**Kick-off memo: compressed air filter regulator, G 3/8**

Fitters in small workshops need one unit, just ahead of a tool or machine, that cleans compressed air and lowers it to a set pressure. We plan 50,000 a year at a factory cost of €12, gauge included.

**Air**
- Supply up to 16 bar, oily, 0 to 50 °C. Outlet adjustable from 1 to 8 bar.
- 1,200 l/min of free air from 10 bar supply to 6 bar outlet.
- No particles above 10 µm.
- The outlet may shift by 0.2 bar at most while the supply cycles between 7 and 10 bar.

**Use**
- Set by bare hand with at most 1 Nm, and locked within 0.1 bar of the chosen pressure. Lowering the setting must also lower the pressure already in the line.
- The gauge covers the setting range with a fifth to spare.
- The water level is visible. Water leaves unattended when the line is vented, and the outlet for it shuts by 2 bar as the line refills. The user can also hold it shut or open it at any pressure.
- A burst must not throw pieces.
- The filter is changed without tools.

**Fit**
- Two female ISO 228 G 3/8 ports in line, 12.5 mm of full thread, flat 24 mm sealing faces.
- Our existing bracket (two M4 screws, 36 mm apart) and our M30 × 1.5 panel nut.
- Gauge connection G 1/4, at front or back.
- At most 55 mm between the pipe faces, 220 mm high with every control extended, and 0.6 kg, since it often hangs on its pipes.

**Making**
We make air-line fittings and small pressure gauges. A tool can carry four side movements at most, and assembly is bench work with small hand presses.

**Design reasoning**

**What 16 bar and a bare hand ask for**

Two loads govern. The water bowl carries full supply pressure. The adjuster has to balance outlet pressure with a spring that fingers can wind up. The pipe faces allow 55 mm, so filter and regulator cannot stand side by side: a 32 mm bowl and a 38.5 mm bonnet already make 70 mm. I stack them on one axis, with the adjuster on top, the ports in the middle, and filter and drain below. The body is 50 mm wide. The whole is 192 mm high, and 196.5 mm with the knob pulled up 3 mm and the drain screwed out 1.5 mm.

**How large a diaphragm a hand can set**

A wide diaphragm holds pressure more steadily but needs more spring force. At 40 mm effective diameter, 8 bar gives 0.8 × 1,257 = 1,005 N. With greased thread and collar the friction arm is about 1.3 mm, so the knob would need 1.3 Nm, which is too much. I take 24.7 mm, or 479 mm², which gives 383 N at 8 bar.

The main spring has 2.9 mm wire, 16.6 mm outside diameter and four active coils: 80,000 × 2.9⁴ / (8 × 13.7³ × 4) = 69 N/mm. Six turns of an M8 × 1.25 screw add 7.5 mm to its 0.1 mm of preload, which makes about 525 N. Less 19 N for the valve's return spring, that sets up to 10.5 bar. The torque is then about 525 × 1.3 = 0.7 Nm.

The diaphragm is nitrile rubber with a polyamide ply in its fold. A brass button and a dished steel plate are staked through it. When the user lowers the setting, line pressure lifts the button off the valve pin. Air then escapes through a 1.5 mm hole and a 2 mm vent in the bonnet.

**A setting that stays put**

Pulling the knob up frees 36 pointed teeth. One tooth is 1.25/36 = 0.035 mm of nut travel, or 2.4 N, which is 0.05 bar. The screw is left-handed, so clockwise raises the pressure. The knob is 28 mm across because the M30 × 1.5 panel nut, with its 28.4 mm bore, must pass over it.

**A valve that ignores the supply**

A plain poppet on an 8 mm seat feels the supply. A 3 bar change acts on 50 mm² with 15 N, which moves the outlet by 15/479, or 0.3 bar. That breaks the 0.2 bar limit. So the poppet gets a piston in an 8 mm bore, and a passage through pin and poppet leads outlet pressure beneath it. The price is one sliding O-ring and its drag, estimated at 9 N. The return spring starts at 19 N to overcome it.

At its 2 mm stroke the valve opens about 39 mm², measured across the seal's cone. The required flow needs about 15 mm²: 20 l/s / (0.2 × 0.65 × 11 bar absolute × 0.96).

**Cleaning the air, and seeing the water**

Air drops from the inlet through a curved duct in the body, and ten slanted vanes spin it so that drops reach the bowl wall. It then crosses a 5 µm sintered sleeve inward. A baffle clamps the sleeve and shields the water below. The baffle has finger fins, so the element comes out by hand.

A metal bowl would need a separate sight glass and another seal. I choose a clear polyamide, PA12, a little over 3 mm thick. Polycarbonate is cheaper, but compressor oils and solvents attack it, and a weakened bowl can burst. At 16 bar the hoop stress in its 2.4 mm neck, above the thread, is 1.6 × 12.9 / 2.4 = 8.6 MPa, a seventh of the roughly 60 MPa at which the polyamide yields. A slotted guard of glass-filled polyamide surrounds it, held by a bayonet and a latch tongue.

**Draining without attendance**

A direct float loses. Opening even a 1 mm² hole against 16 bar takes 1.6 N, or 160 cm³ of float, and the bowl holds far less. Instead, bowl pressure pushes a small piston's cone into an O-ring. A light spring, 1.4 N when shut, lifts it again. On a 6.4 mm sealing circle (32 mm²) that happens below about 0.4 bar.

The ring sits in a hollow screw turned by the drain knob. One turn in presses the ring onto the cone. One and a half turns out lands the piston on the bowl and draws the ring away from it.

**A gauge from our own benches**

A flattened bronze tube uncurls and pulls a link. A 64-tooth-pitch sector drives a ten-tooth pinion, so 42° of sector swing gives 270° of pointer for 10 bar. A pin stops the sector, still in mesh, at 11.4 bar, above anything the knob can set. The same G 1/4 port is at the back, closed by a plug.

**Where €12 decides the process**

- **Body:** milling it from bar would start from a 50 × 48.4 × 52.5 mm block and turn most of it into chips. I die-cast it in zinc with four slides. The cheeks are 1.2 mm thick at their edges, the screw holes and inlet duct are cored, and the cheeks' inner faces have 1.3° of draft. Only bores, threads and seats are machined. Aluminium would be lighter, but the mass limit allows zinc, which is easier on the die.
- **Bonnet, knobs, stop cap, filter holder, swirl cap, drain piston and cage:** moulded acetal with threads formed in the tool. This asks for even walls and draft.
- **Covers:** one ABS shape serves front and back and snaps in without screws.
- **Adjusting screw and nut, seat, poppet, relief button, drain screw, gauge socket, tube tip, arbor, pinion and pins:** turned from bar, with reliefs behind the outside threads.
- **Diaphragm plate, gauge plates, link, sector, pointer:** stamped; the gear teeth are hobbed.
- **Bowl, guard, baffle, slip ring, face plates and the gauge's case, dial and window:** moulded too. The guard's slots face four ways, one for each slide.
- **Rubber seals on poppet and button:** moulded onto the metal; the diaphragm is moulded round its fabric.
- **Coil springs:** wound from wire; the gauge's tube is bent.
- **Bought:** filter element, O-rings, hairspring, pillars, screws, washers, ball and plug.

**Order of assembly**

1. Screw the valve seat into the body and key the swirl cap onto it. Load return spring and poppet into the filter holder and screw it in. Add element and baffle.
2. Lay the staked diaphragm on the pin and add the slip ring. Screw down the bonnet, already loaded with screw, nut and spring. Add knob and stop cap.
3. Build the drain into the bowl, screw in the bowl and twist on the guard.
4. Snap on the covers with their face plates, and seal in the plug.
5. Build and calibrate the gauge, then seal it in with the dial upright.

**Check against the brief**

- **16 bar supply:** the bowl's hoop stress is low, 8.6 MPa against about 60 MPa at yield; creep at 50 °C and the notch at the thread's root are still to be worked out; proof and burst to be tested with the guard on, which must hold back every piece, burst also after a soak in compressor oils and solvents.
- **1 to 8 bar:** met, from 0 bar with the spring slack up to 10.5 bar.
- **1,200 l/min:** the valve has the area, 39 against 15 mm²; flow to be tested.
- **10 µm:** met by the 5 µm element.
- **0.2 bar shift:** missed by the estimate. Seal drag reverses with the poppet's travel, so it alone could shift the outlet by 2 × 9/479 = 0.038 N/mm², or 0.38 bar. The seat seals at 8.4 mm, on 5 mm² more than the piston has, which adds 5 × 0.3/479 = 0.003 N/mm², or 0.03 bar. The poppet needs a seal with at most 3 N of drag, a third of the present 9 N, for 0.13 + 0.03 = 0.16 bar in all, to be tested for leakage and for the shift itself.
- **1 Nm:** 0.7 Nm by calculation, to be tested.
- **Lock within 0.1 bar:** met, 0.05 bar per tooth plus about 0.03 bar for play in the hexagon and teeth.
- **Lowering line pressure:** provided by the relief hole; to be tested.
- **Gauge range:** met for the 8 bar asked for, 10 bar against 8 × 1.2 = 9.6. The knob's last half bar lies off the scale, so the adjusting screw must be shortened to stop the nut sooner.
- **Drain:** closing by 2 bar, self-opening and both hand positions to be tested.
- **Visible water, tool-free filter change:** met; the clear bowl shows through the guard's slots, and guard, bowl and baffle come off by hand.
- **Outlet port, panel nut, gauge connection:** met, with 12.5 mm of full thread and a 24 mm face, M30 × 1.5 on the bonnet, and G 1/4 at front and back.
- **Inlet port:** met. The duct breaks into the lower side of the thread, and with a face flush with the cheek it would do so from 10.8 mm deep, short of the 12.5 mm asked for. So the inlet face stands out by 2 mm on a round boss, which gives 10.8 + 2 = 12.8 mm and makes the body 50 mm wide, within the 55 mm allowed.
- **Bracket:** the body has two 4.4 mm holes 36 mm apart, but the screws must enter from behind, with nuts in front, since the fitted gauge overlaps their path in front by 1 mm. Whether the bracket allows that is still to be checked.
- **Size and mass:** met, 50 mm wide (limit 55), 196.5 mm extended (220), 0.53 kg (0.6).
- **0 to 50 °C:** to be tested.
- **€12:** not costed; parts and assembly must be, at 50,000 a year, before release. The cast body, moulded threads and shared cover serve it.

Some weak spots stay open. The stiff spring lets the outlet droop: about 0.92 mm of lift for the required flow costs 0.92 × (69 + 5) = 68 N, or up to 1.4 bar, before suction at the sensing hole gives some back. The brief sets no limit for droop, so its author must be asked. Users should set pressure with air flowing, approaching from below. At the knob's end stop the spring wire is highly stressed, 750 MPa before correction for curvature and about 1,000 after it, so wire grade and set have to be worked out before release. The polyamide bowl costs more than a polycarbonate one, and alcohol can still crack it, so antifreeze with alcohol must stay out of the line, and the type label must say so. The model below still has the old poppet ring and the long adjusting screw; these, the costing, the spring's wire grade and set, and the bowl's creep, notch and burst test, all still to be done, hold up its release. The drain screw is flared to its knob, so the drain is replaced together with the bowl.

design.py (build123d, millimetres) builds the pieces and their assembly, and ends with product, the parts list, where each made piece names the folder of its shop programs. Its other words: bodies: what moves as one, the first standing still; joins: how the copies of a body hold; joints: a tree, each at 0 in the pose drawn; after: joints that move first; holds_by: the pair that keeps a setting, or hand, or load; flexible: thin and springy; stops: copies that meet at the end of a range; loops: pins that close a linkage; couples: gears, screws, belts and cables; followers: pushed along until they touch; springs: their two ends; order: each copy with the way it comes from, and how far; show: about six seconds of the product at work; stands: false if it is held, hung or bolted down; mounted: what a wall, door or bench holds; set: formed after fitting; tube: a soft hose that may be pinched shut; flexes: a piece that bends as the hinge; bends: pressed aside as the other moves; yearly: how many are made in a year; spec: the ratings, loads, sizes and flows of such a product. Part 1 of 2:

FILE: design.py
from math import acos, asin, cos, degrees, pi, radians, sin, sqrt, tan

from build123d import *


HEIGHT, PORT_Z = 192, 125
WIDTH, DEPTH, BLOCK = 48, 47, 52
DIE_DRAFT, DRAFT, SHUT_OFF, EDGE_BREAK = 1.3, 0.6, 4, 0.3
CORD, GLAND = 1.5, 1.2  # the usual O-ring, and the room it is squeezed into
LEAD_IN, LEAD_ANGLE = 1, 20  # the cone that eases an O-ring into its place, to ISO 3601-2

# Threads: major diameter and pitch
G38, G14 = (16.66, 1.337), (13.16, 1.337)  # ISO 228 line ports and gauge ports
PANEL_THREAD = (30, 1.5)
BONNET_THREAD, BOWL_THREAD, SEAT_THREAD, HOLDER_THREAD = (35, 1.5), (33, 1.5), (11, 1), (14, 1)
BAFFLE_THREAD, DRAIN_THREAD, CAP_THREAD, SET_THREAD, M4, M2 = (12, 1), (9, 1), (5, 0.8), (8, 1.25), (4, 0.7), (2, 0.4)

# Body; its levels count from the port axis
CHEEK, TOP, BOTTOM = 1.2, 26.5, -BLOCK / 2
SPOT_D, SPOT_DEPTH, PORT_DEPTH = 24, 0.5, 12.5  # ISO 1179 seat, which takes a bonded seal, and full thread
PORT_DRILL, GAUGE_DRILL, GAUGE_DEPTH, TAP_LEAD, RUN_OUT = 15, 11.5, 11, 2, 2
PORT_TAP, GAUGE_TAP = PORT_DEPTH + TAP_LEAD, GAUGE_DEPTH + TAP_LEAD
INLET_FACE = WIDTH / 2 + 2  # stands out, so that the way down breaks in only behind the full thread
GAUGE_BOSS, OUTLET_D, GAUGE_HOLE = 24.2, 7.5, 5.5
INLET_R, INLET_W, INLET_ARC, INLET_TOP, INLET_WALL = 10.9, 3.8, 76, -2, 2.4  # the cored way from inlet to bowl
BOLT_X, BOLT_Z, BOLT_D = 18, 12.2, 4.4  # two holes for M4
HOOK_Y, HOOK_Z, HOOK_W = 16.5, 5, 4
HOOK_T, BARB, CATCH = 0.9, 0.55, -HOOK_Y - 0.75
LEDGE, GUIDE_TOP, FLOOR, BORE_TOP = 16, 12.7, 10.2, 6  # the diaphragm's rim, stop and chamber, and the outlet bore
ROOF, RECESS = -11, -21.5  # seats of bowl and guard
BONNET_END, BOWL_END, SEAT_END = 19.5, -15.6, -3  # where their threads stop
CHAMBER_D, BOWL_SEAL_D, SEAT_SEAL_D, GUIDE_D, SENSE_D, SENSE_X = 28, 30.8, 15, 3.2, 1.5, 5.5
RECESS_D, BAYONET_D, BAYONET_H, NOTCH_W, STOP_NOTCH_W = 37.9, 40, 2.7, 8.4, 17.4

# Covers and face plates
COVER_W, COVER_BACK, PLATE_BACK, PLATE_T = 45, 21.6, 22.7, 1.2
PLATE_LOW, PLATE_BAND, PLATE_HIGH, WAIST_X, WAIST_H = -20.6, 18, 22, 12.5, 15.6
STUD_PITCH, STUD_ROWS = (1.6, 2.1), 5

# Adjuster; the bonnet's levels count from under its flange
FLANGE_D, FLANGE_T, PANEL_TOP, PANEL_FLATS, BONNET_TURN = 38.5, 2.5, 13, 27.6, -9
RELIEF, CEILING, BONNET_TOP = 1.5, 28.4, 31.9
KNOB_D, KNOB_H, FLUTE_H, FLUTES = 28, 27, 20, 12
TEETH, TOOTH_W, TOOTH_POINT, SPLINE_H = 36, 0.8, 0.7, 2.4
LIFT, CAP_D, CAP_T, CAP_RIM, CAP_GROOVE, DETENT = 3, 21.9, 1.5, 3.6, 19.5, 0.2
WEB_T, WEB_FILLET = 1.6, 0.9  # between the knob's hub and its skirt
NUT_AF, NUT_T, DRIVE_AF, JOURNAL_D, COLLAR_D, COLLAR_T, WASHER_T = 17, 5, 8.5, 9.9, 14, 1.5, 1
NUT_L, TURNS, IDLE = 10, 6, 1  # the nut backs off by IDLE, so that the longest spring goes slack
NUT_TRAVEL = TURNS * SET_THREAD[1]
SKIN, PLY, DISC_D, DISC_T, DISH, RIVET_D, RELIEF_D = 1, 0.25, 21, 1.5, 0.8, 5, 1.5  # diaphragm, its fabric, plate and button
BEAD_R, RIM_R, BEAD_H, BEAD_GLAND, SLIP_T, GATE_FLAT = 15, 16.3, 2, 1.6, 1, 0.4  # the diaphragm's bead under the slip ring
RELIEF_SEAL_D, RELIEF_SEAL_T, RELIEF_LIFT = 5, 1.2, 1
CLAMP, PLATE_STOP = LEDGE + BEAD_GLAND + SLIP_T - TOP, LEDGE + SKIN + DISC_T + DISH + RELIEF_LIFT - TOP

# Valve and filter
SEAT_D, SEAT_AF, SEAT_LIP, SEAT_L, STROKE, OVERTRAVEL = 8, 17, 2, 13, 2, 0.5
PIN_D, PIN_FIT, PIN_GRIP, PIN_BORE, PIN_TIGHT = 3, 2.5, 4, 1.2, 0.02
HEAD_D, NECK_D, PISTON_D, PISTON_TOP, PISTON_END, POPPET_END = 10.5, 4.5, 7.8, -16, -21, -23
HOLDER_FLANGE, HOLDER_AF, HOLDER_GRIP, CUP_FLOOR, CUP_END = 2, 18, 4.5, -22.5, -24
ELEMENT_D, ELEMENT_BORE, ELEMENT_L, SWIRL_H, VANES = 20, 15, 18, 8, 10

# Bowl, guard and drain; their levels count from the drain's tip
NECK_Z, NECK_OD, BOSS_Z, BOSS_D = 6, 13.4, 11, 22
BOWL_D, GRIP_Z, GRIP_FLUTES, LEVEL_MARK = 32, 50, 60, 79.5
WELL_D, WELL_Z, BOWL_FOOT, CAGE_Z, CAGE_BORE, SUMP_Z, CAGE_THREAD = 11, 12.5, 19.2, 19.4, 14, 22.9, (17, 1)
GUARD_D, GUARD_Z, GUARD_WALL, GUARD_TURN, TONGUE_W, TONGUE_Z = 37.5, 15, 1.7, 5, 8, 75
SLOT_L, SLOT_W, SLOT_TILT, SLOT_Z, SLOT_PITCH = 16.3, 4.9, 28.5, 33.4, 9.2
DRAIN_KNOB_D, DRAIN_KNOB_H, DRAIN_FLUTES = 20, 5, 16
KNURL_D, DRAIN_BORE, SPRING_BORE, SPRING_Z, DRAIN_SEAT, DRAIN_TOP, SEAL_BORE = 7.5, 4.05, 5.5, 12.5, 17.7, 19.3, 6
DRAIN_LIFT, DRAIN_OPEN, PISTON_DROP = 1, 1.5, 1.4  # the knob goes in to shut and out to open; the piston follows it only so far

# Gauge, size 40; its levels count from the bowl's axis toward the viewer
CASE_D, CASE_BACK, CASE_RIM, WINDOW_FACE, DIAL_Z, DIAL_T, DIAL_D = 41, 46, 66.5, 69, 63.5, 1.2, 38
SWEEP, BAR, PSI, SCALE_R, POINTER_Z, POINTER_T = 270, 10, 145, 11.7, 65.3, 0.7
SQUARE, SPIGOT_D, STUD_Z, STUD_L, LEG_Z, LEG_Y, BLOCK_Z = 14, 5, 12.4, 13, 47.5, -15, 56  # EN 837 stud
TUBE_R, TUBE_W, TUBE_H, TUBE_WALL, TUBE_Z = 14.5, 1.5, 5.6, 0.15, 51.4
ROOT_R, ROOT_ANGLE, ROOT_X, TUBE_ARC, TUBE_TAIL, TIP_D = 5.5, 45, -4, 225, 3, 4
MODULE, PINION_TEETH, SECTOR_TEETH, ARM, ARM_ANGLE, SPAN_SET, TIGHT = 0.3, 10, 64, 3.65, -50, 0.4, 0.03
BRASS_T, SECTOR_T, LINK_T, PILLAR_D, PILLAR_L, PIVOT_D, ARBOR_D, LINK_PIN_D, SECTOR_Z = 0.8, 1.2, 0.5, 4, 4, 1.2, 2, 2.4, 57.5
OVERSWING, STOP_R = 48, 7.5  # the sector meets its stop pin at 11.4 bar
PILLARS, CASE_SCREWS = [(4, 4), (-4, -4)], [(4, -9.3), (-4, -9.3)]


def radial(r, angle):
    return Vector(r * cos(radians(angle)), r * sin(radians(angle)))


def lean(height, angle=DRAFT):
    return height * tan(radians(angle))


def profile(points, plane=Plane.XZ):
    """A closed outline; a third number rounds that corner."""
    with BuildSketch(plane) as sketch:
        Polygon(*[p[:2] for p in points], align=None)
        for x, y, radius in (p for p in points if len(p) == 3):
            fillet(sketch.vertices().sort_by_distance((x, y, 0))[0], radius)
    return sketch.sketch


def band(r0, r1, z0, z1):
    return profile([(r0, z0), (r1, z0), (r1, z1), (r0, z1)])


def minor(thread):
    return thread[0] - thread[1]


UP = (Align.CENTER, Align.CENTER, Align.MIN)
DOWN = (Align.CENTER, Align.CENTER, Align.MAX)

# ---------------------------------------------------------------- body

TOP_BORE = [(BONNET_THREAD[0] / 2, TOP), (BONNET_THREAD[0] / 2, BONNET_END), (minor(BONNET_THREAD) / 2, BONNET_END),
            (minor(BONNET_THREAD) / 2, LEDGE), (CHAMBER_D / 2 + 0.4, LEDGE), (CHAMBER_D / 2 - 0.4, LEDGE - 0.8)]
CHAMBER = [(CHAMBER_D / 2, LEDGE + 1), (CHAMBER_D / 2 - 0.3, FLOOR, 1.5), (3.8, FLOOR, 0.8), (3.6, GUIDE_TOP, 0.4), (0, GUIDE_TOP), (0, LEDGE + 1)]
LOW_BORE = [(RECESS_D / 2, BOTTOM), (RECESS_D / 2, RECESS), (BOWL_THREAD[0] / 2, RECESS), (BOWL_THREAD[0] / 2, BOWL_END),
            (minor(BOWL_THREAD) / 2, BOWL_END), (minor(BOWL_THREAD) / 2, ROOF - 3 - LEAD_IN), (BOWL_SEAL_D / 2, ROOF - 3), (BOWL_SEAL_D / 2, ROOF),
            (SEAT_SEAL_D / 2, ROOF), (SEAT_SEAL_D / 2, ROOF + GLAND), (SEAT_THREAD[0] / 2 + 0.3, ROOF + GLAND), (SEAT_THREAD[0] / 2, ROOF + GLAND + 0.3), (SEAT_THREAD[0] / 2, SEAT_END),
            (minor(SEAT_THREAD) / 2, SEAT_END), (minor(SEAT_THREAD) / 2, SEAT_END + RUN_OUT), (SEAT_D / 2, SEAT_END + RUN_OUT + 0.3 * (minor(SEAT_THREAD) - SEAT_D)),
            (SEAT_D / 2, BORE_TOP), (0, BORE_TOP + 0.3 * SEAT_D)]


def inlet_arrow():
    # Sunk in the left cheek, pointing into the inlet
    return extrude(profile([(0, 14), (3, 20), (-3, 20)], Plane.YZ.offset(-WIDTH / 2)), 0.3, dir=(1, 0, 0), mode=Mode.PRIVATE)


def body_shell():
    """Two cheeks, the column between them and its bosses, with all that is left as cast."""
    edge = WIDTH / 2 - CHEEK
    root = edge - lean(DEPTH / 2, DIE_DRAFT)
    with BuildPart() as shell:
        with BuildSketch(Plane.YZ):
            RectangleRounded(DEPTH - 0.8, BLOCK, 2)
            Rectangle(DEPTH, 2 * PLATE_BAND)
        extrude(amount=WIDTH / 2, both=True)
        between = [(edge, -DEPTH / 2), (root, 0), (edge, DEPTH / 2), (-edge, DEPTH / 2), (-root, 0), (-edge, -DEPTH / 2)]
        extrude(profile(between, Plane.XY), BLOCK, both=True, mode=Mode.SUBTRACT)
        # Column and web
        revolve(profile([(0, TOP), (18.9, TOP), (18.9, 24.6, 1), (20, 23.5, 1), (20, 14.5, 2), (15, 8.4, 2), (8.5, 6.8), (8.5, -6.5),
                         (17.5, -8.8, 2), (19.3, -13, 2), (19.3, -18, 1), (21.3, -20.3, 1), (21.3, BOTTOM), (0, BOTTOM)]))
        web = [(1, 24.4), (1, -19), (7, -21.5), (7, BOTTOM), (-7, BOTTOM), (-7, -21.5), (-1, -19), (-1, 24.4)]
        extrude(profile(web, Plane.YZ), edge, both=True)
        # Wall round the inlet's way down
        wall = INLET_R + INLET_W / 2 + INLET_WALL
        revolve(profile([(0, ROOF), (wall, ROOF), (wall, INLET_TOP + INLET_WALL, 2), (0, INLET_TOP + INLET_WALL)], Plane.YZ), revolution_arc=180)
        # Bosses of the line ports, gauge ports and mounting holes
        revolve(profile([(-edge, 0), (-edge, 13), (-17, 10.3, 3), (17, 10.3, 3), (edge, 13), (edge, 0)]), Axis.X)
        revolve(profile([(-edge, 0), (-edge, 13.3), (-INLET_FACE, 13.2), (-INLET_FACE, 0)]), Axis.X)
        with BuildSketch(Plane.XZ):
            Circle(10 + lean(GAUGE_BOSS, DIE_DRAFT))
        extrude(amount=GAUGE_BOSS, both=True, taper=DIE_DRAFT)
        with BuildSketch(Plane.XZ):
            with Locations((BOLT_X, BOLT_Z)):
                Circle(4.7)
                Rectangle(5.7, 9.4, align=(Align.MIN, Align.CENTER))
            mirror(about=Plane.YZ)
        extrude(amount=COVER_BACK, both=True, taper=DIE_DRAFT)
        mouth = BOLT_D / 2 + lean(COVER_BACK, DIE_DRAFT)
        for x in (BOLT_X, -BOLT_X):
            hole = profile([(x, -COVER_BACK), (x + mouth, -COVER_BACK), (x + BOLT_D / 2, 0), (x + mouth, COVER_BACK), (x, COVER_BACK)], Plane.XY.offset(BOLT_Z))
            revolve(hole, Axis((x, 0, BOLT_Z), (0, 1, 0)), mode=Mode.SUBTRACT)
        # Windows for the covers' hooks
        with Locations(*[(x * edge, y * HOOK_Y, x * y * HOOK_Z) for x in (1, -1) for y in (1, -1)]):
            Box(2 * CHEEK, 2, HOOK_W + 0.4, mode=Mode.SUBTRACT)
        add(inlet_arrow(), mode=Mode.SUBTRACT)
    return shell.part


def body_pockets():
    # The inlet's way down, whose ends open behind the longest stud, and the bayonet's notches, one wide for the guard's stop
    with BuildPart() as pockets:
        with BuildSketch(Plane.XY.offset(ROOF - 1)):
            SlotArc(CenterArc((0, 0), INLET_R, 180 - INLET_ARC / 2, INLET_ARC, mode=Mode.PRIVATE), INLET_W)
        extrude(amount=INLET_TOP - ROOF + 1, taper=2)
        with BuildSketch(Plane.XY.offset(BOTTOM)):
            Rectangle(WIDTH, NOTCH_W + 0.2, rotation=GUARD_TURN)
            Rectangle(NOTCH_W + 0.2, WIDTH, rotation=GUARD_TURN)
            Rectangle(WIDTH, STOP_NOTCH_W, rotation=GUARD_TURN, align=(Align.MAX, Align.CENTER))
            Circle(BAYONET_D / 2 + 0.1, mode=Mode.INTERSECT)
            Circle(RECESS_D / 2 - 2, mode=Mode.SUBTRACT)
        extrude(amount=RECESS - BAYONET_H - BOTTOM + 0.5)
    return pockets.part


def break_mouth(d, level=0):
    # A chamfer takes the cut edge off a bore's mouth
    with Locations((0, 0, level)):
        Cone(d / 2 - EDGE_BREAK / 2, d / 2 + EDGE_BREAK, 1.5 * EDGE_BREAK, align=DOWN, mode=Mode.SUBTRACT)


def make_body():
    seat = WIDTH / 2 - SPOT_DEPTH
    with BuildPart() as body:
        add(body_shell())
        revolve(profile([(0, TOP), *TOP_BORE, (0, TOP_BORE[-1][1])]), mode=Mode.SUBTRACT)
        revolve(profile(CHAMBER), mode=Mode.SUBTRACT)
        revolve(profile([(0, BOTTOM), *LOW_BORE]), mode=Mode.SUBTRACT)
        revolve(band(0, BAYONET_D / 2, RECESS - BAYONET_H, RECESS), mode=Mode.SUBTRACT)
        add(body_pockets(), mode=Mode.SUBTRACT)
        # G3/8 ports to ISO 228, inlet on the left
        with Locations(Plane.YZ.offset(WIDTH / 2), Plane.ZY.offset(INLET_FACE)):
            CounterBoreHole(G38[0] / 2, SPOT_D / 2, SPOT_DEPTH, SPOT_DEPTH + PORT_TAP)
            Cylinder(PORT_DRILL / 2, SPOT_DEPTH + PORT_TAP + RUN_OUT, align=DOWN, mode=Mode.SUBTRACT)
            break_mouth(SPOT_D)
            break_mouth(G38[0], -SPOT_DEPTH)
        with Locations(Plane.YZ):
            Cylinder(OUTLET_D / 2, seat, align=UP, mode=Mode.SUBTRACT)
        # G1/4 gauge ports to ISO 228
        with Locations(Plane.XZ.offset(GAUGE_BOSS), Plane.ZX.offset(GAUGE_BOSS)):
            for d, depth in ((G14[0], GAUGE_TAP), (GAUGE_DRILL, GAUGE_TAP + RUN_OUT), (GAUGE_HOLE, GAUGE_BOSS - 2)):
                Cylinder(d / 2, depth, align=DOWN, mode=Mode.SUBTRACT)
            break_mouth(G14[0])
        # Pin guide, and the sensing hole in the outlet's throat, whose suction offsets the spring's droop
        for x, d in ((0, GUIDE_D), (SENSE_X, SENSE_D)):
            with Locations((x, 0, GUIDE_TOP)):
                Cylinder(d / 2, GUIDE_TOP - 2, align=DOWN, mode=Mode.SUBTRACT)
    return body.part


def at_hooks(outline):
    """The outline at both of the cover's hooks, as wide as they are: they narrow from root to tip."""
    root, tip = HOOK_W / 2 + lean(COVER_BACK + CATCH, SHUT_OFF), HOOK_W / 2 + lean(CATCH, SHUT_OFF)
    with BuildPart() as hook:
        extrude(profile(outline, Plane.XY), root, both=True)
        extrude(profile([(-COVER_BACK, -root), (0, -tip), (0, tip), (-COVER_BACK, root)], Plane.YZ), WIDTH, both=True, mode=Mode.INTERSECT)
    return [Rot(0, turn, 0) * Pos(0, 0, -HOOK_Z) * hook.part for turn in (0, 180)]


def make_cover():
    face, side, rim, corner = -DEPTH / 2, COVER_W / 2, TOP - 0.15, DEPTH / 2 - COVER_BACK
    with BuildPart() as cover:
        channel = [(-0.1, rim - 0.25), (face, rim, corner), (face, PLATE_HIGH + 0.1), (-PLATE_BACK, PLATE_HIGH + 0.1), (-PLATE_BACK, PLATE_LOW - 0.1),
                   (face, PLATE_LOW - 0.1), (face, BOTTOM, corner), (-7.3, BOTTOM + 0.2), (-7.3, BOTTOM + 1.4), (-COVER_BACK, BOTTOM + 1.6, 0.6),
                   (-COVER_BACK, rim - 1.65, 0.6), (-0.1, rim - 1.35)]
        extrude(profile(channel, Plane.YZ), side, both=True)
        narrow = side - lean(COVER_BACK, DIE_DRAFT)
        plan = [(side, face), (side, -COVER_BACK), (narrow, 0), (-narrow, 0), (-side, -COVER_BACK), (-side, face)]
        extrude(profile(plan, Plane.XY), BLOCK, both=True, mode=Mode.INTERSECT)
        Cylinder(19.1, BLOCK, align=UP, mode=Mode.SUBTRACT)
        Cylinder(21.5, BLOCK, align=DOWN, mode=Mode.SUBTRACT)
        extrude(face_holes(Plane.XZ), DEPTH, mode=Mode.SUBTRACT)
        # Two hooks that catch in the cheeks' windows
        hook = [(side - HOOK_T - 0.4, -COVER_BACK), (side, -COVER_BACK), (side, CATCH), (side + BARB, CATCH), (side + BARB, CATCH + 0.3), (side - 0.3, CATCH + 1.7),
                (side - HOOK_T, CATCH + 1.7), (side - HOOK_T, 0.3 - COVER_BACK, 0.6)]
        add(at_hooks(hook))
    return cover.part


def face_holes(plane):
    with BuildSketch(plane) as holes:
        Circle(10.3)
        with Locations((BOLT_X, BOLT_Z), (-BOLT_X, BOLT_Z)):
            Circle(BOLT_D / 2 + 0.1)
    return holes.sketch


def make_face_plate():
    across, up = STUD_PITCH
    studs = [Vector(across * (i - 13), PLATE_BAND - 1 - up * row) for i in range(27) for row in range(STUD_ROWS)]
    studs = [p for p in studs if p.length > 11.5 and (Vector(abs(p.X), p.Y) - Vector(BOLT_X, BOLT_Z)).length > 3.4]
    with BuildPart() as plate:
        with BuildSketch():
            with Locations((0, PLATE_LOW)):
                Rectangle(COVER_W, PLATE_HIGH - PLATE_LOW, align=(Align.CENTER, Align.MIN))
            with Locations((WAIST_X + 10, 0), (-WAIST_X - 10, 0)):
                RectangleRounded(20, WAIST_H, 4, mode=Mode.SUBTRACT)
        extrude(amount=PLATE_T)
        with Locations((0, PLATE_BAND, PLATE_T)):
            Box(COVER_W, PLATE_HIGH - PLATE_BAND, 0.3, align=(Align.CENTER, Align.MIN, Align.MIN))
        with BuildSketch(Plane.XY.offset(PLATE_T)):
            with Locations(*studs):
                Rectangle(1, 1, rotation=45)
        extrude(amount=0.3, taper=50)
        # Field for the type label
        with BuildSketch(Plane.XY.offset(PLATE_T)):
            with Locations((0, PLATE_LOW + 1.4)):
                Rectangle(COVER_W - 2.4, 10, align=(Align.CENTER, Align.MIN))
            Circle(11.5, mode=Mode.SUBTRACT)
        extrude(amount=-0.2, mode=Mode.SUBTRACT)
        extrude(face_holes(Plane.XY), 2 * PLATE_T, mode=Mode.SUBTRACT)
    return plate.part


# ---------------------------------------------------------------- adjuster

def locking_tooth(way):
    # Pointed, so that the knob finds its own way down at any setting
    half, tip = TOOTH_W / 2, SPLINE_H - 0.1
    outline = [(-half, 0), (half, 0), (half, way * (tip - TOOTH_POINT)), (0, way * tip), (-half, way * (tip - TOOTH_POINT))]
    with BuildPart() as tooth:
        extrude(profile(outline, Plane.YZ), 0.65, both=True)
    return tooth.part


def bonnet_vent():
    # Lets relieved air out of the spring's room
    with BuildPart() as vent:
        with Locations(Plane.ZX.offset(10)), Locations((7, 4)):
            Cylinder(1, 6, align=UP)
    return vent.part


def make_bonnet():
    thread, panel, hex_z = BONNET_THREAD[0] / 2, PANEL_THREAD[0] / 2, PANEL_TOP - 2.5
    thread_z = BONNET_END - TOP + 0.5
    with BuildPart() as bonnet:
        revolve(profile([(14.2, CLAMP), (16.5, CLAMP), (16.5, thread_z - 0.6), (thread, thread_z), (thread, -RELIEF), (16.6, -RELIEF), (16.6, 0), (FLANGE_D / 2, 0), (FLANGE_D / 2, FLANGE_T, 0.5),
                         (panel, FLANGE_T), (panel, PANEL_TOP - 0.9), (panel - 0.9, PANEL_TOP), (11.4, PANEL_TOP), (11.2, BONNET_TOP - SPLINE_H), (10.3, BONNET_TOP - SPLINE_H),
                         (10.3, BONNET_TOP), (JOURNAL_D / 2 + 0.15, BONNET_TOP), (JOURNAL_D / 2 + 0.15, hex_z), (11.9, hex_z, 1), (12.1, 3, 2), (14.1, 0.5, 2)]))
        with Locations((0, PANEL_FLATS / 2 + 2, FLANGE_T), (0, -PANEL_FLATS / 2 - 2, FLANGE_T)):
            Box(20, 4, PANEL_TOP, align=UP, mode=Mode.SUBTRACT)
        # Hexagonal bore for the nut
        with BuildSketch(Plane.XY.offset(CEILING)):
            RegularPolygon(NUT_AF / 2 + 0.12, 6, major_radius=False)
        extrude(amount=hex_z - CEILING, taper=-DRAFT, mode=Mode.SUBTRACT)
        # Ribs that guide the spring and stop the diaphragm's plate
        with BuildSketch(Plane.XY.offset(PLATE_STOP)):
            with PolarLocations(12, 6, 30):
                Rectangle(6, 2.2)
        extrude(amount=FLANGE_T - PLATE_STOP, taper=-DRAFT)
        with BuildSketch(Plane.XY.offset(FLANGE_T)):
            with PolarLocations(11, 6, 30):
                Rectangle(4.2, 2.4)
        extrude(amount=hex_z - FLANGE_T, taper=-DRAFT)
        # Locking splines, whose tips are bevelled to clear the knob's fillet
        with Locations((0, 0, BONNET_TOP - SPLINE_H)), PolarLocations(10.5, TEETH):
            add(locking_tooth(1))
        revolve(profile([(10.6, BONNET_TOP), (11.3, BONNET_TOP), (11.3, BONNET_TOP - TOOTH_POINT)]), mode=Mode.SUBTRACT)
        add(bonnet_vent(), mode=Mode.SUBTRACT)
    return bonnet.part


KNOB_Z = HEIGHT - KNOB_H
WEB = PORT_Z + TOP + BONNET_TOP - KNOB_Z


def make_knob():
    r, well, ring = KNOB_D / 2, CAP_GROOVE / 2 + CORD, KNOB_H - CAP_RIM / 2
    web_top, hub_top = WEB + WEB_T, KNOB_H - CAP_T - LIFT
    with BuildPart() as knob:
        # Only the bead in the well squeezes the detent ring, between its two places
        revolve(profile([(11.8, 0), (r - lean(FLUTE_H), 0, 0.5), (r, FLUTE_H), (r - 0.1, KNOB_H, 2.5), (well, KNOB_H), (well, ring - 0.4), (well - DETENT, ring - LIFT / 2),
                         (well, ring - LIFT + 0.4), (well, web_top, WEB_FILLET), (7.3, web_top, WEB_FILLET), (7.2, hub_top), (0, hub_top), (0, WEB), (11.6, WEB, WEB_FILLET)]))
        with BuildPart(mode=Mode.PRIVATE) as flute:
            with BuildSketch():
                RectangleRounded(3, 5.2, 0.7)
            extrude(amount=FLUTE_H, taper=DRAFT)
        with PolarLocations(r + 0.55, FLUTES, 15):
            add(flute.part, mode=Mode.SUBTRACT)
        # Drive socket and locking teeth
        with BuildSketch():
            RegularPolygon(DRIVE_AF / 2 + 0.1, 6, major_radius=False)
        extrude(amount=KNOB_H, mode=Mode.SUBTRACT)
        with Locations((0, 0, WEB)), PolarLocations(11.2, TEETH, 180 / TEETH):
            add(locking_tooth(-1))
    return knob.part


def make_stop_cap():
    # Keeps the knob on and carries its detent ring
    r, stud = CAP_D / 2, CAP_THREAD[0] / 2
    with BuildPart() as cap:
        revolve(profile([(0, 0), (r, 0), (r, -CAP_RIM), (8.3, -CAP_RIM), (8.2, -CAP_T), (stud, -CAP_T), (stud, -CAP_T - 5.5), (stud - 0.5, -CAP_T - 6),
                         (0.9, -CAP_T - 6), (0.8, -CAP_T - 0.5), (0, -CAP_T - 0.5)]))
        revolve(band(CAP_GROOVE / 2, r, -CAP_RIM + 0.85, -0.85), mode=Mode.SUBTRACT)
        # Holes for a pin spanner
        with PolarLocations(6, 2):
            Cylinder(0.8, CAP_T, align=DOWN, mode=Mode.SUBTRACT)
    return cap.part


COLLAR_Z = PORT_Z + TOP + CEILING - WASHER_T
HEX_Z, SCREW_TOP, SCREW_END = WASHER_T + BONNET_TOP - CEILING, HEIGHT - CAP_T - COLLAR_Z, -COLLAR_T - IDLE - NUT_L - NUT_TRAVEL
SCREW_HEAD = [(JOURNAL_D / 2 - 0.6, SCREW_TOP), (JOURNAL_D / 2, SCREW_TOP - 0.6), (JOURNAL_D / 2, 0), (COLLAR_D / 2, 0)]
SCREW_SHANK = [(3.3, SCREW_END), (SET_THREAD[0] / 2, SCREW_END + 0.7), (SET_THREAD[0] / 2, -COLLAR_T), (COLLAR_D / 2, -COLLAR_T)]
SCREW_RELIEF = (3.1, -COLLAR_T - 2, -COLLAR_T)
CAP_HOLE, STOP_HOLE = 7.5, 7


def turn_down(grooves):
    for r, z0, z1 in grooves:
        revolve(band(r, 20, z0, z1), mode=Mode.SUBTRACT)


def drilled(d, top, depth, way=-1):
    """The section of a hole that ends in the drill's point."""
    return profile([(0, top), (d / 2, top), (d / 2, top + way * depth), (0, top + way * (depth + 0.3 * d))])


def make_adjusting_screw():
    # Left-hand thread, so that clockwise raises the pressure
    with BuildPart() as screw:
        revolve(profile([(0, SCREW_TOP), *SCREW_HEAD, *SCREW_SHANK[::-1], (0, SCREW_END)]))
        turn_down([SCREW_RELIEF])
        with BuildSketch(Plane.XY.offset(HEX_Z - 0.3)):
            Circle(COLLAR_D / 2)
            RegularPolygon(DRIVE_AF / 2, 6, major_radius=False, mode=Mode.SUBTRACT)
        extrude(amount=SCREW_TOP, mode=Mode.SUBTRACT)
        for size, end, depth, way in ((CAP_THREAD, SCREW_TOP, CAP_HOLE, -1), (M4, SCREW_END, STOP_HOLE, 1)):
            revolve(band(0, size[0] / 2, end, end + way * depth), mode=Mode.SUBTRACT)
            revolve(drilled(minor(size), end, depth + 1.5, way), mode=Mode.SUBTRACT)
    return screw.part


NUT_SPIGOT = [(5.1, NUT_T - NUT_L), (5.3, NUT_T - NUT_L + 0.2), (5.3, 0)]


def make_adjusting_nut():
    # Its spigot centres the spring
    with BuildPart() as nut:
        with BuildSketch():
            RegularPolygon(NUT_AF / 2, 6, major_radius=False)
        extrude(amount=NUT_T)
        revolve(profile([(0, NUT_T - NUT_L), *NUT_SPIGOT, (0, 0)]))
        Hole(SET_THREAD[0] / 2)
    return nut.part


HUB_R, FOLD_IN, FOLD_OUT = 3.5, DISC_D / 2 + 0.2, CHAMBER_D / 2
FOLD_R, PLY_R = (FOLD_IN + FOLD_OUT) / 2, BEAD_R + 0.5
DRY_SIDE = [(FOLD_OUT - 0.15, SKIN, 0.3), (FOLD_R, SKIN + 1.7, 1.5), (FOLD_IN + 0.15, SKIN, 0.3), (HUB_R, SKIN)]
PLY_SIDE = [(FOLD_IN + 0.25, SKIN - PLY, 0.3 + PLY), (FOLD_R, SKIN + 1.3, 1.5 - PLY), (FOLD_OUT - 0.25, SKIN - PLY, 0.3 + PLY)]


def make_diaphragm_fabric():
    # A polyamide ply on the dry side, anchored in the bead, carries the fold's pull
    with BuildPart() as fabric:
        revolve(profile([(HUB_R, SKIN - PLY), *PLY_SIDE, (PLY_R, SKIN - PLY), (PLY_R, SKIN), *DRY_SIDE]))
    return fabric.part


def make_diaphragm():
    # A rolling fold between the plate and the clamped bead
    with BuildPart() as diaphragm:
        revolve(profile([(HUB_R, 0), (FOLD_IN + 0.6, 0, 1), (FOLD_R, 1.1, 0.5), (FOLD_OUT - 0.6, 0, 1), (RIM_R, 0), (RIM_R, BEAD_H, 0.6), (BEAD_R, BEAD_H, 0.6),
                         (BEAD_R, SKIN), *DRY_SIDE]))
        add(make_diaphragm_fabric(), mode=Mode.SUBTRACT)
    return diaphragm.part


def make_slip_ring():
    # The bonnet turns on it, and its lip shuts the diaphragm's bead in
    r, lip = minor(BONNET_THREAD) / 2 - 0.15, SKIN - BEAD_GLAND
    with BuildPart() as ring:
        revolve(profile([(FOLD_OUT, SLIP_T), (FOLD_OUT, lip, 0.4), (BEAD_R - 0.1, lip), (BEAD_R - 0.1, 0), (r, 0), (r, SLIP_T)]))
        # A flat keeps the gate's vestige off the body's bore
        with Locations((r, 0)):
            Box(2 * GATE_FLAT, r, 2 * SLIP_T, mode=Mode.SUBTRACT)
    return ring.part


DISH_UNDER, DISH_OVER = [(9.5, 0, 3 * DISC_T), (DISC_D / 2 + 0.1, 0.6)], [(9.1, DISC_T, 2 * DISC_T), (DISC_D / 2 + 0.1, DISC_T + DISH)]


def make_diaphragm_plate():
    # Its dished rim seats the main spring and turns a round face to the fold
    hole = RIVET_D / 2 + 0.05
    with BuildPart() as plate:
        revolve(profile([(hole, 0), *DISH_UNDER, *DISH_OVER[::-1], (hole, DISC_T)]))
    return plate.part


BUTTON_Z = GUIDE_TOP + STROKE - LEDGE
RELIEF_SEAT = BUTTON_Z + RELIEF_SEAL_T
BUTTON = [(6, BUTTON_Z), (6, 0.2), (HUB_R, 0.2), (HUB_R, SKIN), (RIVET_D / 2, SKIN), (RIVET_D / 2, SKIN + DISC_T)]
BUTTON_TAIL = (RIVET_D / 2, 1.55)  # holds the metal of the staked head


def make_relief_button(head=(3.4, 0.8)):
    # Squeezes the diaphragm against its plate and is staked over it
    r, top = head[0], SKIN + DISC_T + head[1]
    with BuildPart() as button:
        revolve(profile([(RELIEF_D / 2, BUTTON_Z), *BUTTON, (RELIEF_D / 2, SKIN + DISC_T)]))
        revolve(band(RELIEF_D / 2, r, SKIN + DISC_T, top))
        revolve(band(0, RELIEF_SEAL_D / 2, BUTTON_Z, RELIEF_SEAT), mode=Mode.SUBTRACT)
    return button.part


def make_relief_seal():
    # Vulcanised into the button; the pin's tip squeezes it until it meets the brass
    with BuildPart() as seal:
        revolve(profile([(PIN_D / 2, BUTTON_Z), (RELIEF_SEAL_D / 2, BUTTON_Z), (RELIEF_SEAL_D / 2, RELIEF_SEAT), (RELIEF_D / 2, RELIEF_SEAT)]))
    return seal.part


# ---------------------------------------------------------------- valve and filter

ROOF_Z = PORT_Z + ROOF
SEAT_Z, HOLDER_Z = ROOF_Z - SEAT_LIP, ROOF_Z - SEAT_L
NIPPLE, SEAT_RELIEF = SEAT_END - ROOF - 1, (SEAT_THREAD[0] / 2 - 0.65, 1, 2.5)
SEAT_NIPPLE = [(SEAT_THREAD[0] / 2 - 0.7, NIPPLE), (SEAT_THREAD[0] / 2, NIPPLE - 0.7), (SEAT_THREAD[0] / 2, 0)]
SEAT_BARREL = [(SEAT_AF / 2 - 0.5, -SEAT_L), (SEAT_AF / 2 - 0.1, -SEAT_L + 0.4), (SEAT_AF / 2 - 0.1, SWIRL_H - SEAT_L)]
SEAT_BORE = [(minor(HOLDER_THREAD) / 2, -SEAT_L), (minor(HOLDER_THREAD) / 2, -SEAT_LIP), (SEAT_D / 2 + 0.2, -SEAT_LIP), (SEAT_D / 2, -SEAT_LIP + 0.2), (SEAT_D / 2, NIPPLE)]


def make_valve_seat():
    # Screws into the body and takes the filter holder
    with BuildPart() as seat:
        with BuildSketch():
            RegularPolygon(SEAT_AF / 2, 6, major_radius=False)
        extrude(amount=SWIRL_H - SEAT_L)
        revolve(profile([(0, NIPPLE), *SEAT_NIPPLE, *SEAT_BARREL[::-1], (0, -SEAT_L)]))
        turn_down([SEAT_RELIEF])
        revolve(profile([(0, -SEAT_L), *SEAT_BORE, (0, NIPPLE)]), mode=Mode.SUBTRACT)
        revolve(band(0, HOLDER_THREAD[0] / 2, -SEAT_L, HOLDER_GRIP + 0.5 - SEAT_L), mode=Mode.SUBTRACT)
    return seat.part


# The poppet's levels count from the seat
NOSE_D, NOSE_Z, SEAL_Z, HEAD_Z = 5, 1, -1.5, -2.5
POPPET_NOSE = [(NOSE_D / 2 - 0.2, NOSE_Z), (NOSE_D / 2, NOSE_Z - 0.2), (NOSE_D / 2, SEAL_Z), (HEAD_D / 2, SEAL_Z), (HEAD_D / 2, HEAD_Z)]
POPPET_PISTON = [(PISTON_D / 2 - 0.3, PISTON_TOP), (PISTON_D / 2, PISTON_TOP - 0.3), (PISTON_D / 2, PISTON_END)]
RING_Z, POPPET_GROOVE, TAIL_D = (PISTON_TOP + PISTON_END) / 2, 5.5, 4.2
POPPET_GROOVES = [(NECK_D / 2, PISTON_TOP, HEAD_Z), (POPPET_GROOVE / 2, RING_Z - 1, RING_Z + 1), (TAIL_D / 2, POPPET_END, PISTON_END)]


def make_poppet():
    with BuildPart() as poppet:
        revolve(profile([(0, NOSE_Z), *POPPET_NOSE, *POPPET_PISTON, (PISTON_D / 2, POPPET_END), (0, POPPET_END)]))
        turn_down(POPPET_GROOVES)
        with Locations((0, 0, NOSE_Z)):
            CounterBoreHole(PIN_FIT / 2 - 0.1, PIN_FIT / 2, PIN_GRIP + 1)
    return poppet.part


def make_poppet_seal():
    with BuildPart() as seal:
        revolve(profile([(NOSE_D / 2, SEAL_Z), (HEAD_D / 2, SEAL_Z), (HEAD_D / 2, -0.05, 0.3), (NOSE_D / 2 + 0.3, 0.8), (NOSE_D / 2, 0.8)]))
    return seal.part


PIN_BALL = PORT_Z + LEDGE + RELIEF_SEAT - sqrt(PIN_D**2 - RELIEF_D**2) / 2 - SEAT_Z - NOSE_Z
PIN_FOOT = [(PIN_FIT / 2 - 0.15, -PIN_GRIP), ((PIN_FIT + PIN_TIGHT) / 2, -PIN_GRIP + 0.5), ((PIN_FIT + PIN_TIGHT) / 2, 0), (PIN_D / 2, 0)]
BALANCE_Z = 2.5


def make_valve_pin():
    with BuildPart() as pin:
        revolve(profile([(0, -PIN_GRIP), *PIN_FOOT, (PIN_D / 2, PIN_BALL), (0, PIN_BALL)]))
        with Locations((0, 0, PIN_BALL)):
            Sphere(PIN_D / 2, arc_size1=0, align=UP)
        # Outlet pressure reaches the poppet's tail this way
        revolve(drilled(PIN_BORE, -PIN_GRIP, PIN_GRIP + BALANCE_Z + 1, 1), mode=Mode.SUBTRACT)
        with Locations(Plane.YZ), Locations((0, BALANCE_Z)):
            Hole(PIN_BORE / 2 - 0.1)
    return pin.part


PISTON_STOP = SEAT_Z + PISTON_END - STROKE - OVERTRAVEL - HOLDER_Z
ELEMENT_Z = HOLDER_Z - HOLDER_FLANGE - ELEMENT_L
CUP_RIM = SEAT_Z + PISTON_TOP - HOLDER_Z - 0.5
# The lead-in for the poppet's ring runs all round the cup, under the windows' sills
HOLDER_BORE = [(0, CUP_FLOOR), (3.3, CUP_FLOOR), (3.4, PISTON_STOP), (SEAT_D / 2, PISTON_STOP), (SEAT_D / 2, CUP_RIM - LEAD_IN, 1),
               (SEAT_D / 2 + lean(LEAD_IN, LEAD_ANGLE), CUP_RIM), (4.6, CUP_RIM + 1), (5, 0), (5.5, HOLDER_GRIP)]


def make_filter_holder():
    # Guides the poppet and carries element and baffle
    thread, cup = HOLDER_THREAD[0] / 2, BAFFLE_THREAD[0] / 2
    with BuildPart() as holder:
        revolve(profile([*HOLDER_BORE, (thread - 0.6, HOLDER_GRIP), (thread, HOLDER_GRIP - 0.6), (thread, 0), (ELEMENT_D / 2, 0), (ELEMENT_D / 2, -HOLDER_FLANGE),
                         (cup, -HOLDER_FLANGE), (cup, CUP_END + 0.6), (cup - 0.6, CUP_END), (0, CUP_END)]))
        # Spanner flats, to tighten it well beyond the hand-tight baffle
        with PolarLocations(HOLDER_AF / 2 + 1, 2):
            Box(2, ELEMENT_D, HOLDER_FLANGE, align=DOWN, mode=Mode.SUBTRACT)
        # Windows from the element's inside to the poppet
        with Locations((0, 0, -HOLDER_FLANGE)):
            Box(ELEMENT_D, 8, -CUP_RIM - HOLDER_FLANGE, align=DOWN, mode=Mode.SUBTRACT)
    return holder.part


VANE = [(-2.2, 0), (-0.8, 0), (2.2, 3), (0.8, 3)]


def make_swirl_cap():
    with BuildPart() as cap:
        for k in range(VANES):
            extrude(profile(VANE, Plane.YZ.rotated((0, 0, k * 360 / VANES))), 13, dir=radial(1, k * 360 / VANES))
        Cylinder(12.5, SWIRL_H, align=UP, mode=Mode.INTERSECT)
        Cylinder(SEAT_AF / 2 + 1, SWIRL_H, align=UP, mode=Mode.SUBTRACT)
        revolve(profile([(SEAT_AF / 2 + 0.1, 0), (10.1, 0), (10.1, 3), (10, SWIRL_H), (SEAT_AF / 2, SWIRL_H)]))
        # Keys on three flats of the seat's hexagon keep the vanes from spinning
        with Locations((0, 0, SWIRL_H)), PolarLocations(SEAT_AF / 2 + 0.7, 3):
            Box(1.2, 3.6, 2, align=UP)
    return cap.part


def make_baffle():
    # Clamps the element and keeps the sump calm
    thread, spigot, floor = BAFFLE_THREAD[0] / 2, ELEMENT_BORE / 2 - 0.1, HOLDER_Z + CUP_END - ELEMENT_Z - 1
    with BuildPart() as baffle:
        revolve(profile([(0, floor), (thread, floor), (thread, 2), (spigot - 0.2, 2), (spigot, 0), (10.1, 0), (11.1, -2.7), (11.1, -3.5), (9.9, -3.5), (9.3, -1.5),
                         (7.7, -1.5), (7.6, floor - 1.5, 1), (0, floor - 1.5)]))
        # Fins for the fingers
        with BuildSketch(Plane.XY.offset(-1.4)):
            with PolarLocations(8.7, 4):
                Rectangle(3, 1.2)
        extrude(amount=-4, taper=1)
    return baffle.part


# ---------------------------------------------------------------- bowl, guard and drain

BOWL_SPIGOT, BOWL_SHOULDER = BOWL_SEAL_D - 2 * GLAND, ROOF_Z - LEAD_IN - 1.7
BOWL_THREAD_Z = (PORT_Z + RECESS, PORT_Z + BOWL_END - 0.4)


def make_bowl():
    thread, (low, high) = BOWL_THREAD[0] / 2, BOWL_THREAD_Z
    outside = lambda z: BOWL_D / 2 - lean(low - z, 1)
    with BuildPart() as bowl:
        # The O-ring slips over a lead-in onto the spigot
        spigot = [(BOWL_SPIGOT / 2 - lean(LEAD_IN, LEAD_ANGLE), ROOF_Z, 0.2), (BOWL_SPIGOT / 2, ROOF_Z - LEAD_IN, 1), (BOWL_SPIGOT / 2, BOWL_SHOULDER)]
        revolve(profile([(12.9, ROOF_Z), *spigot, (15.3, BOWL_SHOULDER), (15.3, high + 0.6), (thread, high), (thread, low),
                         (outside(low), low), (outside(BOWL_FOOT), BOWL_FOOT, 3.4), (BOSS_D / 2, BOWL_FOOT), (BOSS_D / 2 - 0.1, BOSS_Z, 0.5), (9.5, BOSS_Z), (9.3, BOSS_Z + 5.5, 0.5),
                         (8, BOSS_Z + 5.5, 0.5), (7.8, BOSS_Z), (NECK_OD / 2, BOSS_Z), (NECK_OD / 2 - 0.1, NECK_Z), (DRAIN_THREAD[0] / 2, NECK_Z), (DRAIN_THREAD[0] / 2, WELL_Z), (WELL_D / 2, WELL_Z),
                         (WELL_D / 2 + lean(CAGE_Z - WELL_Z), CAGE_Z - 1), (WELL_D / 2 + 0.4, CAGE_Z), (CAGE_THREAD[0] / 2, CAGE_Z), (CAGE_THREAD[0] / 2, SUMP_Z),
                         (12.9 - lean(ROOF_Z - SUMP_Z, 1.1), SUMP_Z, 1.5)]))
        # Grip flutes, and the mark of the highest water level
        with Locations((0, 0, GRIP_Z)), PolarLocations(outside(GRIP_Z) + 0.6, GRIP_FLUTES):
            Cylinder(0.8, GRIP_Z - BOWL_FOOT, rotation=(0, 1, 0), align=DOWN, mode=Mode.SUBTRACT)
        mark = band(outside(LEVEL_MARK) - 1, outside(LEVEL_MARK) + 0.2, LEVEL_MARK - 0.5, LEVEL_MARK)
        revolve(mark.rotate(Axis.Z, -98), revolution_arc=30)
    return bowl.part


GUARD_TOP = PORT_Z + RECESS - 0.2
GUARD_INSIDE = [(BOSS_D / 2 + 0.3, GUARD_Z), (BOSS_D / 2 + 0.3, GUARD_Z + 2), (GUARD_D / 2 - GUARD_WALL - lean(GUARD_TOP - GUARD_Z), GUARD_Z + 2, 4.7),
                (GUARD_D / 2 - GUARD_WALL, GUARD_TOP)]


def make_guard():
    r = GUARD_D / 2
    with BuildPart() as guard:
        revolve(profile([*GUARD_INSIDE, (r, GUARD_TOP), (r, GUARD_Z, 7)]))
        for side, count in ((0, 7), (90, 4), (180, 7), (270, 7)):
            with BuildSketch(Plane.XZ.rotated((0, 0, side))):
                with Locations(*[(0, SLOT_Z + k * SLOT_PITCH) for k in range(count)]):
                    SlotCenterToCenter(SLOT_L, SLOT_W, rotation=SLOT_TILT)
            extrude(amount=GUARD_D, mode=Mode.SUBTRACT)
        # Latch tongue, which springs into a notch of the bayonet
        wedge = profile([(r - 0.5, TONGUE_Z + 8), (r + 1, GUARD_TOP - 4.5), (r + 1, GUARD_TOP - 2), (r - 0.1, GUARD_TOP), (r - 0.5, GUARD_TOP)], Plane.XZ.rotated((0, 0, -13)))
        revolve(wedge, revolution_arc=26)
        for y in (1, -1):
            slit = [(y * TONGUE_W / 2, GUARD_TOP), (y * TONGUE_W / 2, TONGUE_Z), (y * (TONGUE_W / 2 + 1), TONGUE_Z), (y * (TONGUE_W / 2 + 1.4), GUARD_TOP)]
            extrude(profile(slit, Plane.YZ), GUARD_D, dir=(1, 0, 0), mode=Mode.SUBTRACT)
        # Bayonet lugs
        for k in range(4):
            lug = band(r - 0.5, BAYONET_D / 2 - 0.2, PORT_Z + RECESS - BAYONET_H, GUARD_TOP)
            revolve(lug.rotate(Axis.Z, 35 + 90 * k), revolution_arc=20)
        # A rib in the wide notch stops the turn where the tongue latches and where the lugs come free
        rib = [(-17.3, 6.5), (-16.4, 8.3), (-17.95, 8.2), (-18.65, 6.6)]
        extrude(profile(rib, Plane.XY.offset(GUARD_TOP)), GUARD_TOP - PORT_Z - BOTTOM, dir=(0, 0, -1))
    return guard.part


FLARE_T, FLARE_BORE, FLARE_Z = 0.6, 6.3, 1.2
DRAIN_HEAD, SEAL_POCKET = WELL_Z + DRAIN_OPEN, SEAL_BORE + 2 * CORD - 0.2
DRAIN_STEM = [(KNURL_D / 2, FLARE_T), (KNURL_D / 2, DRAIN_KNOB_H), (DRAIN_THREAD[0] / 2, DRAIN_KNOB_H + 0.8),
              (DRAIN_THREAD[0] / 2, DRAIN_HEAD), (WELL_D / 2 - 0.1, DRAIN_HEAD), (WELL_D / 2 - 0.1, DRAIN_TOP)]
DRAIN_GROOVE, DRAIN_RING_Z = 8.5, DRAIN_HEAD + 1.8
DRAIN_GROOVES = [(3.8, DRAIN_HEAD - 1.6, DRAIN_HEAD), (DRAIN_GROOVE / 2, DRAIN_RING_Z - 1, DRAIN_RING_Z + 1)]


def make_drain_screw(flare=(4.7, FLARE_T)):
    # Its top holds the drain's seal, its bore takes a 4 mm hexagon key, and its end is flared under the knob
    with BuildPart() as screw:
        revolve(profile([(FLARE_BORE / 2, FLARE_T), *DRAIN_STEM, (SEAL_POCKET / 2, DRAIN_TOP), (SEAL_POCKET / 2, DRAIN_SEAT), (SPRING_BORE / 2, DRAIN_SEAT),
                         (SPRING_BORE / 2, SPRING_Z), (0, SPRING_Z), (0, FLARE_Z), (FLARE_BORE / 2, FLARE_Z)]))
        revolve(band(FLARE_BORE / 2, flare[0], FLARE_T - flare[1], FLARE_T))
        turn_down(DRAIN_GROOVES)
        with BuildSketch():
            RegularPolygon(DRAIN_BORE / 2, 6, major_radius=False)
        extrude(amount=SPRING_Z, mode=Mode.SUBTRACT)
    return screw.part


def make_drain_knob():
    r, hole, top = DRAIN_KNOB_D / 2, KNURL_D / 2 - 0.04, DRAIN_KNOB_H
    with BuildPart() as knob:
        revolve(profile([(hole, FLARE_T), (5.6, FLARE_T), (5.7, top - 1.8), (7.9, top - 1.8), (8, 0), (r - 0.4, 0), (r - 0.1, 0.3), (r, top), (hole, top)]))
        with PolarLocations(r + 1.1, DRAIN_FLUTES, 180 / DRAIN_FLUTES):
            Cone(1.75, 1.65, top, align=UP, mode=Mode.SUBTRACT)
    return knob.part


PISTON_T, CONE_R, CONE_H = 1.5, 4.3, 1.8
PISTON_Z = CAGE_Z + PISTON_DROP
CAGE_ROOF = PISTON_Z + PISTON_T
CAGE_TOP = CAGE_ROOF + 1.7


def make_drain_piston():
    # Bowl pressure pushes its cone into the drain's seal
    with BuildPart() as piston:
        revolve(profile([(0, -0.5), (1.3, -0.5, 0.5), (3, PISTON_T), (4.7, PISTON_T), (4.7, 0), (CONE_R, 0), (CONE_R - CONE_H, -CONE_H), (1.9, -CONE_H), (1.6, -CONE_H - 1), (0, -CONE_H - 1)]))
        # Lugs guide it in the cage, and land on the bowl when the seal is screwed away from under it
        with PolarLocations(CAGE_BORE / 2 - 0.25, 4):
            Box(2.4, 2, PISTON_T, align=(Align.MAX, Align.CENTER, Align.MIN))
    return piston.part


def make_drain_cage():
    # Its cross stops the piston and takes a forked key
    with BuildPart() as cage:
        revolve(band(CAGE_BORE / 2, CAGE_THREAD[0] / 2, CAGE_Z, CAGE_TOP))
        with Locations((0, 0, CAGE_ROOF)), PolarLocations(0, 2, angular_range=180):
            Box(CAGE_BORE + 1, 2.4, CAGE_TOP - CAGE_ROOF, align=UP)
    return cage.part


# ---------------------------------------------------------------- gauge

ROOT_CENTRE = radial(TUBE_R - ROOT_R, 270 - ROOT_ANGLE)
ROOT_Y = ROOT_CENTRE.Y - ROOT_R
TIP = Vector(TUBE_R, -TUBE_TAIL + 0.5)
POLE = radial(TUBE_R * sin(radians(TUBE_ARC / 2)) / radians(TUBE_ARC / 2), TUBE_ARC / 2)  # the tip swings about this point
CENTRES = MODULE * (PINION_TEETH + SECTOR_TEETH) / 2
PIVOT = radial(CENTRES, -45)
TAIL = PIVOT + radial(ARM, ARM_ANGLE)
LINK_L = (TIP - TAIL).length
BACK_Z, FRONT_Z, LINK_Z = BLOCK_Z + BRASS_T, BLOCK_Z + BRASS_T + PILLAR_L, SECTOR_Z + SECTOR_T
STUD = [(SPIGOT_D / 2, STUD_Z - 2), (SPIGOT_D / 2, STUD_Z), (5.6, STUD_Z), (5.6, STUD_Z + 1), (G14[0] / 2, STUD_Z + 2), (G14[0] / 2, STUD_Z + STUD_L + 2.5)]
STUD_RELIEF = [(5.6, STUD_Z + STUD_L, STUD_Z + STUD_L + 2.5)]
AIR_D, CROSS_D, FEED_D, SCREW_DEPTH = 3.8, 1.9, 1.2, 4


def tube_slot(plane):
    with BuildSketch(plane) as slot:
        SlotOverall(TUBE_H + 0.1, TUBE_W + 0.1, rotation=90)
    return slot.sketch

def make_gauge_socket():
    # G1/4 stud and spanner square to EN 837, and the leg that carries tube and movement
    shoulder = STUD[-1][1]
    with BuildPart() as socket:
        revolve(profile([(0, STUD[0][1]), *STUD, (0, shoulder)]))
        turn_down(STUD_RELIEF)
        side = [(SQUARE / 2, shoulder), (SQUARE / 2, BLOCK_Z), (LEG_Y, BLOCK_Z), (LEG_Y, LEG_Z), (-SQUARE / 2, LEG_Z), (-SQUARE / 2, shoulder)]
        extrude(profile(side, Plane.YZ), SQUARE / 2, both=True)
        revolve(drilled(AIR_D, STUD[0][1], TUBE_Z + 1 - STUD[0][1], 1), mode=Mode.SUBTRACT)
        with Locations(Plane.XZ), Locations((0, TUBE_Z)):
            Cylinder(CROSS_D / 2, -LEG_Y, align=UP, mode=Mode.SUBTRACT)
        root = Plane((0, ROOT_Y, TUBE_Z), (0, -1, 0), (-1, 0, 0))
        extrude(tube_slot(root.offset(-ROOT_X)), SQUARE, mode=Mode.SUBTRACT)
        with Locations(root):
            Cylinder(FEED_D / 2, SQUARE, align=UP, mode=Mode.SUBTRACT)
        with Locations(Plane.XY.offset(BLOCK_Z)):
            with Locations(*PILLARS):
                CounterBoreHole(minor(M2) / 2, M2[0] / 2, SCREW_DEPTH, SCREW_DEPTH + 1.2)
            with Locations(*CASE_SCREWS):
                Hole(M2[0] / 2, BLOCK_Z - LEG_Z)
    return socket.part


def make_bourdon_tube():
    # A flattened tube that pressure uncurls
    with BuildPart() as tube:
        with BuildLine() as path:
            root = Line((ROOT_X, ROOT_Y), (ROOT_CENTRE.X, ROOT_Y))
            bend = JernArc(root @ 1, root % 1, ROOT_R, -ROOT_ANGLE)
            arc = JernArc(bend @ 1, bend % 1, TUBE_R, -TUBE_ARC)
            Line(arc @ 1, arc @ 1 + (arc % 1) * TUBE_TAIL)
        with BuildSketch(Plane(root @ 0, (0, 1, 0), root % 0)):
            RectangleRounded(TUBE_W, TUBE_H, TUBE_W / 2 - 0.02)
            offset(amount=-TUBE_WALL, mode=Mode.SUBTRACT)
        sweep(path=path.line)
    return tube.part


TIP_LOW, TIP_HIGH, PIN_TAIL = -TUBE_H / 2 - 0.7, LINK_Z - TUBE_Z, 1.3


def make_tube_tip():
    # Shuts the tube and carries the link's pin
    with BuildPart() as tip:
        revolve(band(0, TIP_D / 2, TIP_LOW, TIP_HIGH))
        extrude(tube_slot(Plane((0, -TUBE_TAIL - TIP.Y, 0), (-1, 0, 0), (0, 1, 0))), TIP_D, mode=Mode.SUBTRACT)
        revolve(drilled(ARBOR_D, TIP_HIGH, PIN_TAIL + 1), mode=Mode.SUBTRACT)
    return tip.part


LINK_PIN = [(ARBOR_D / 2 - 0.1, -PIN_TAIL), ((ARBOR_D + TIGHT) / 2, -PIN_TAIL + 0.3), ((ARBOR_D + TIGHT) / 2, 0), (LINK_PIN_D / 2, 0), (LINK_PIN_D / 2, LINK_T + 0.2),
            (1.7, LINK_T + 0.2), (1.7, LINK_T + 0.7)]


def turned(outline):
    with BuildPart() as piece:
        revolve(profile([(0, outline[0][1]), *outline, (0, outline[-1][1])]))
    return piece.part


def make_link_pin():
    # Goes in up to its shoulder, so that the link stays free
    return turned(LINK_PIN)
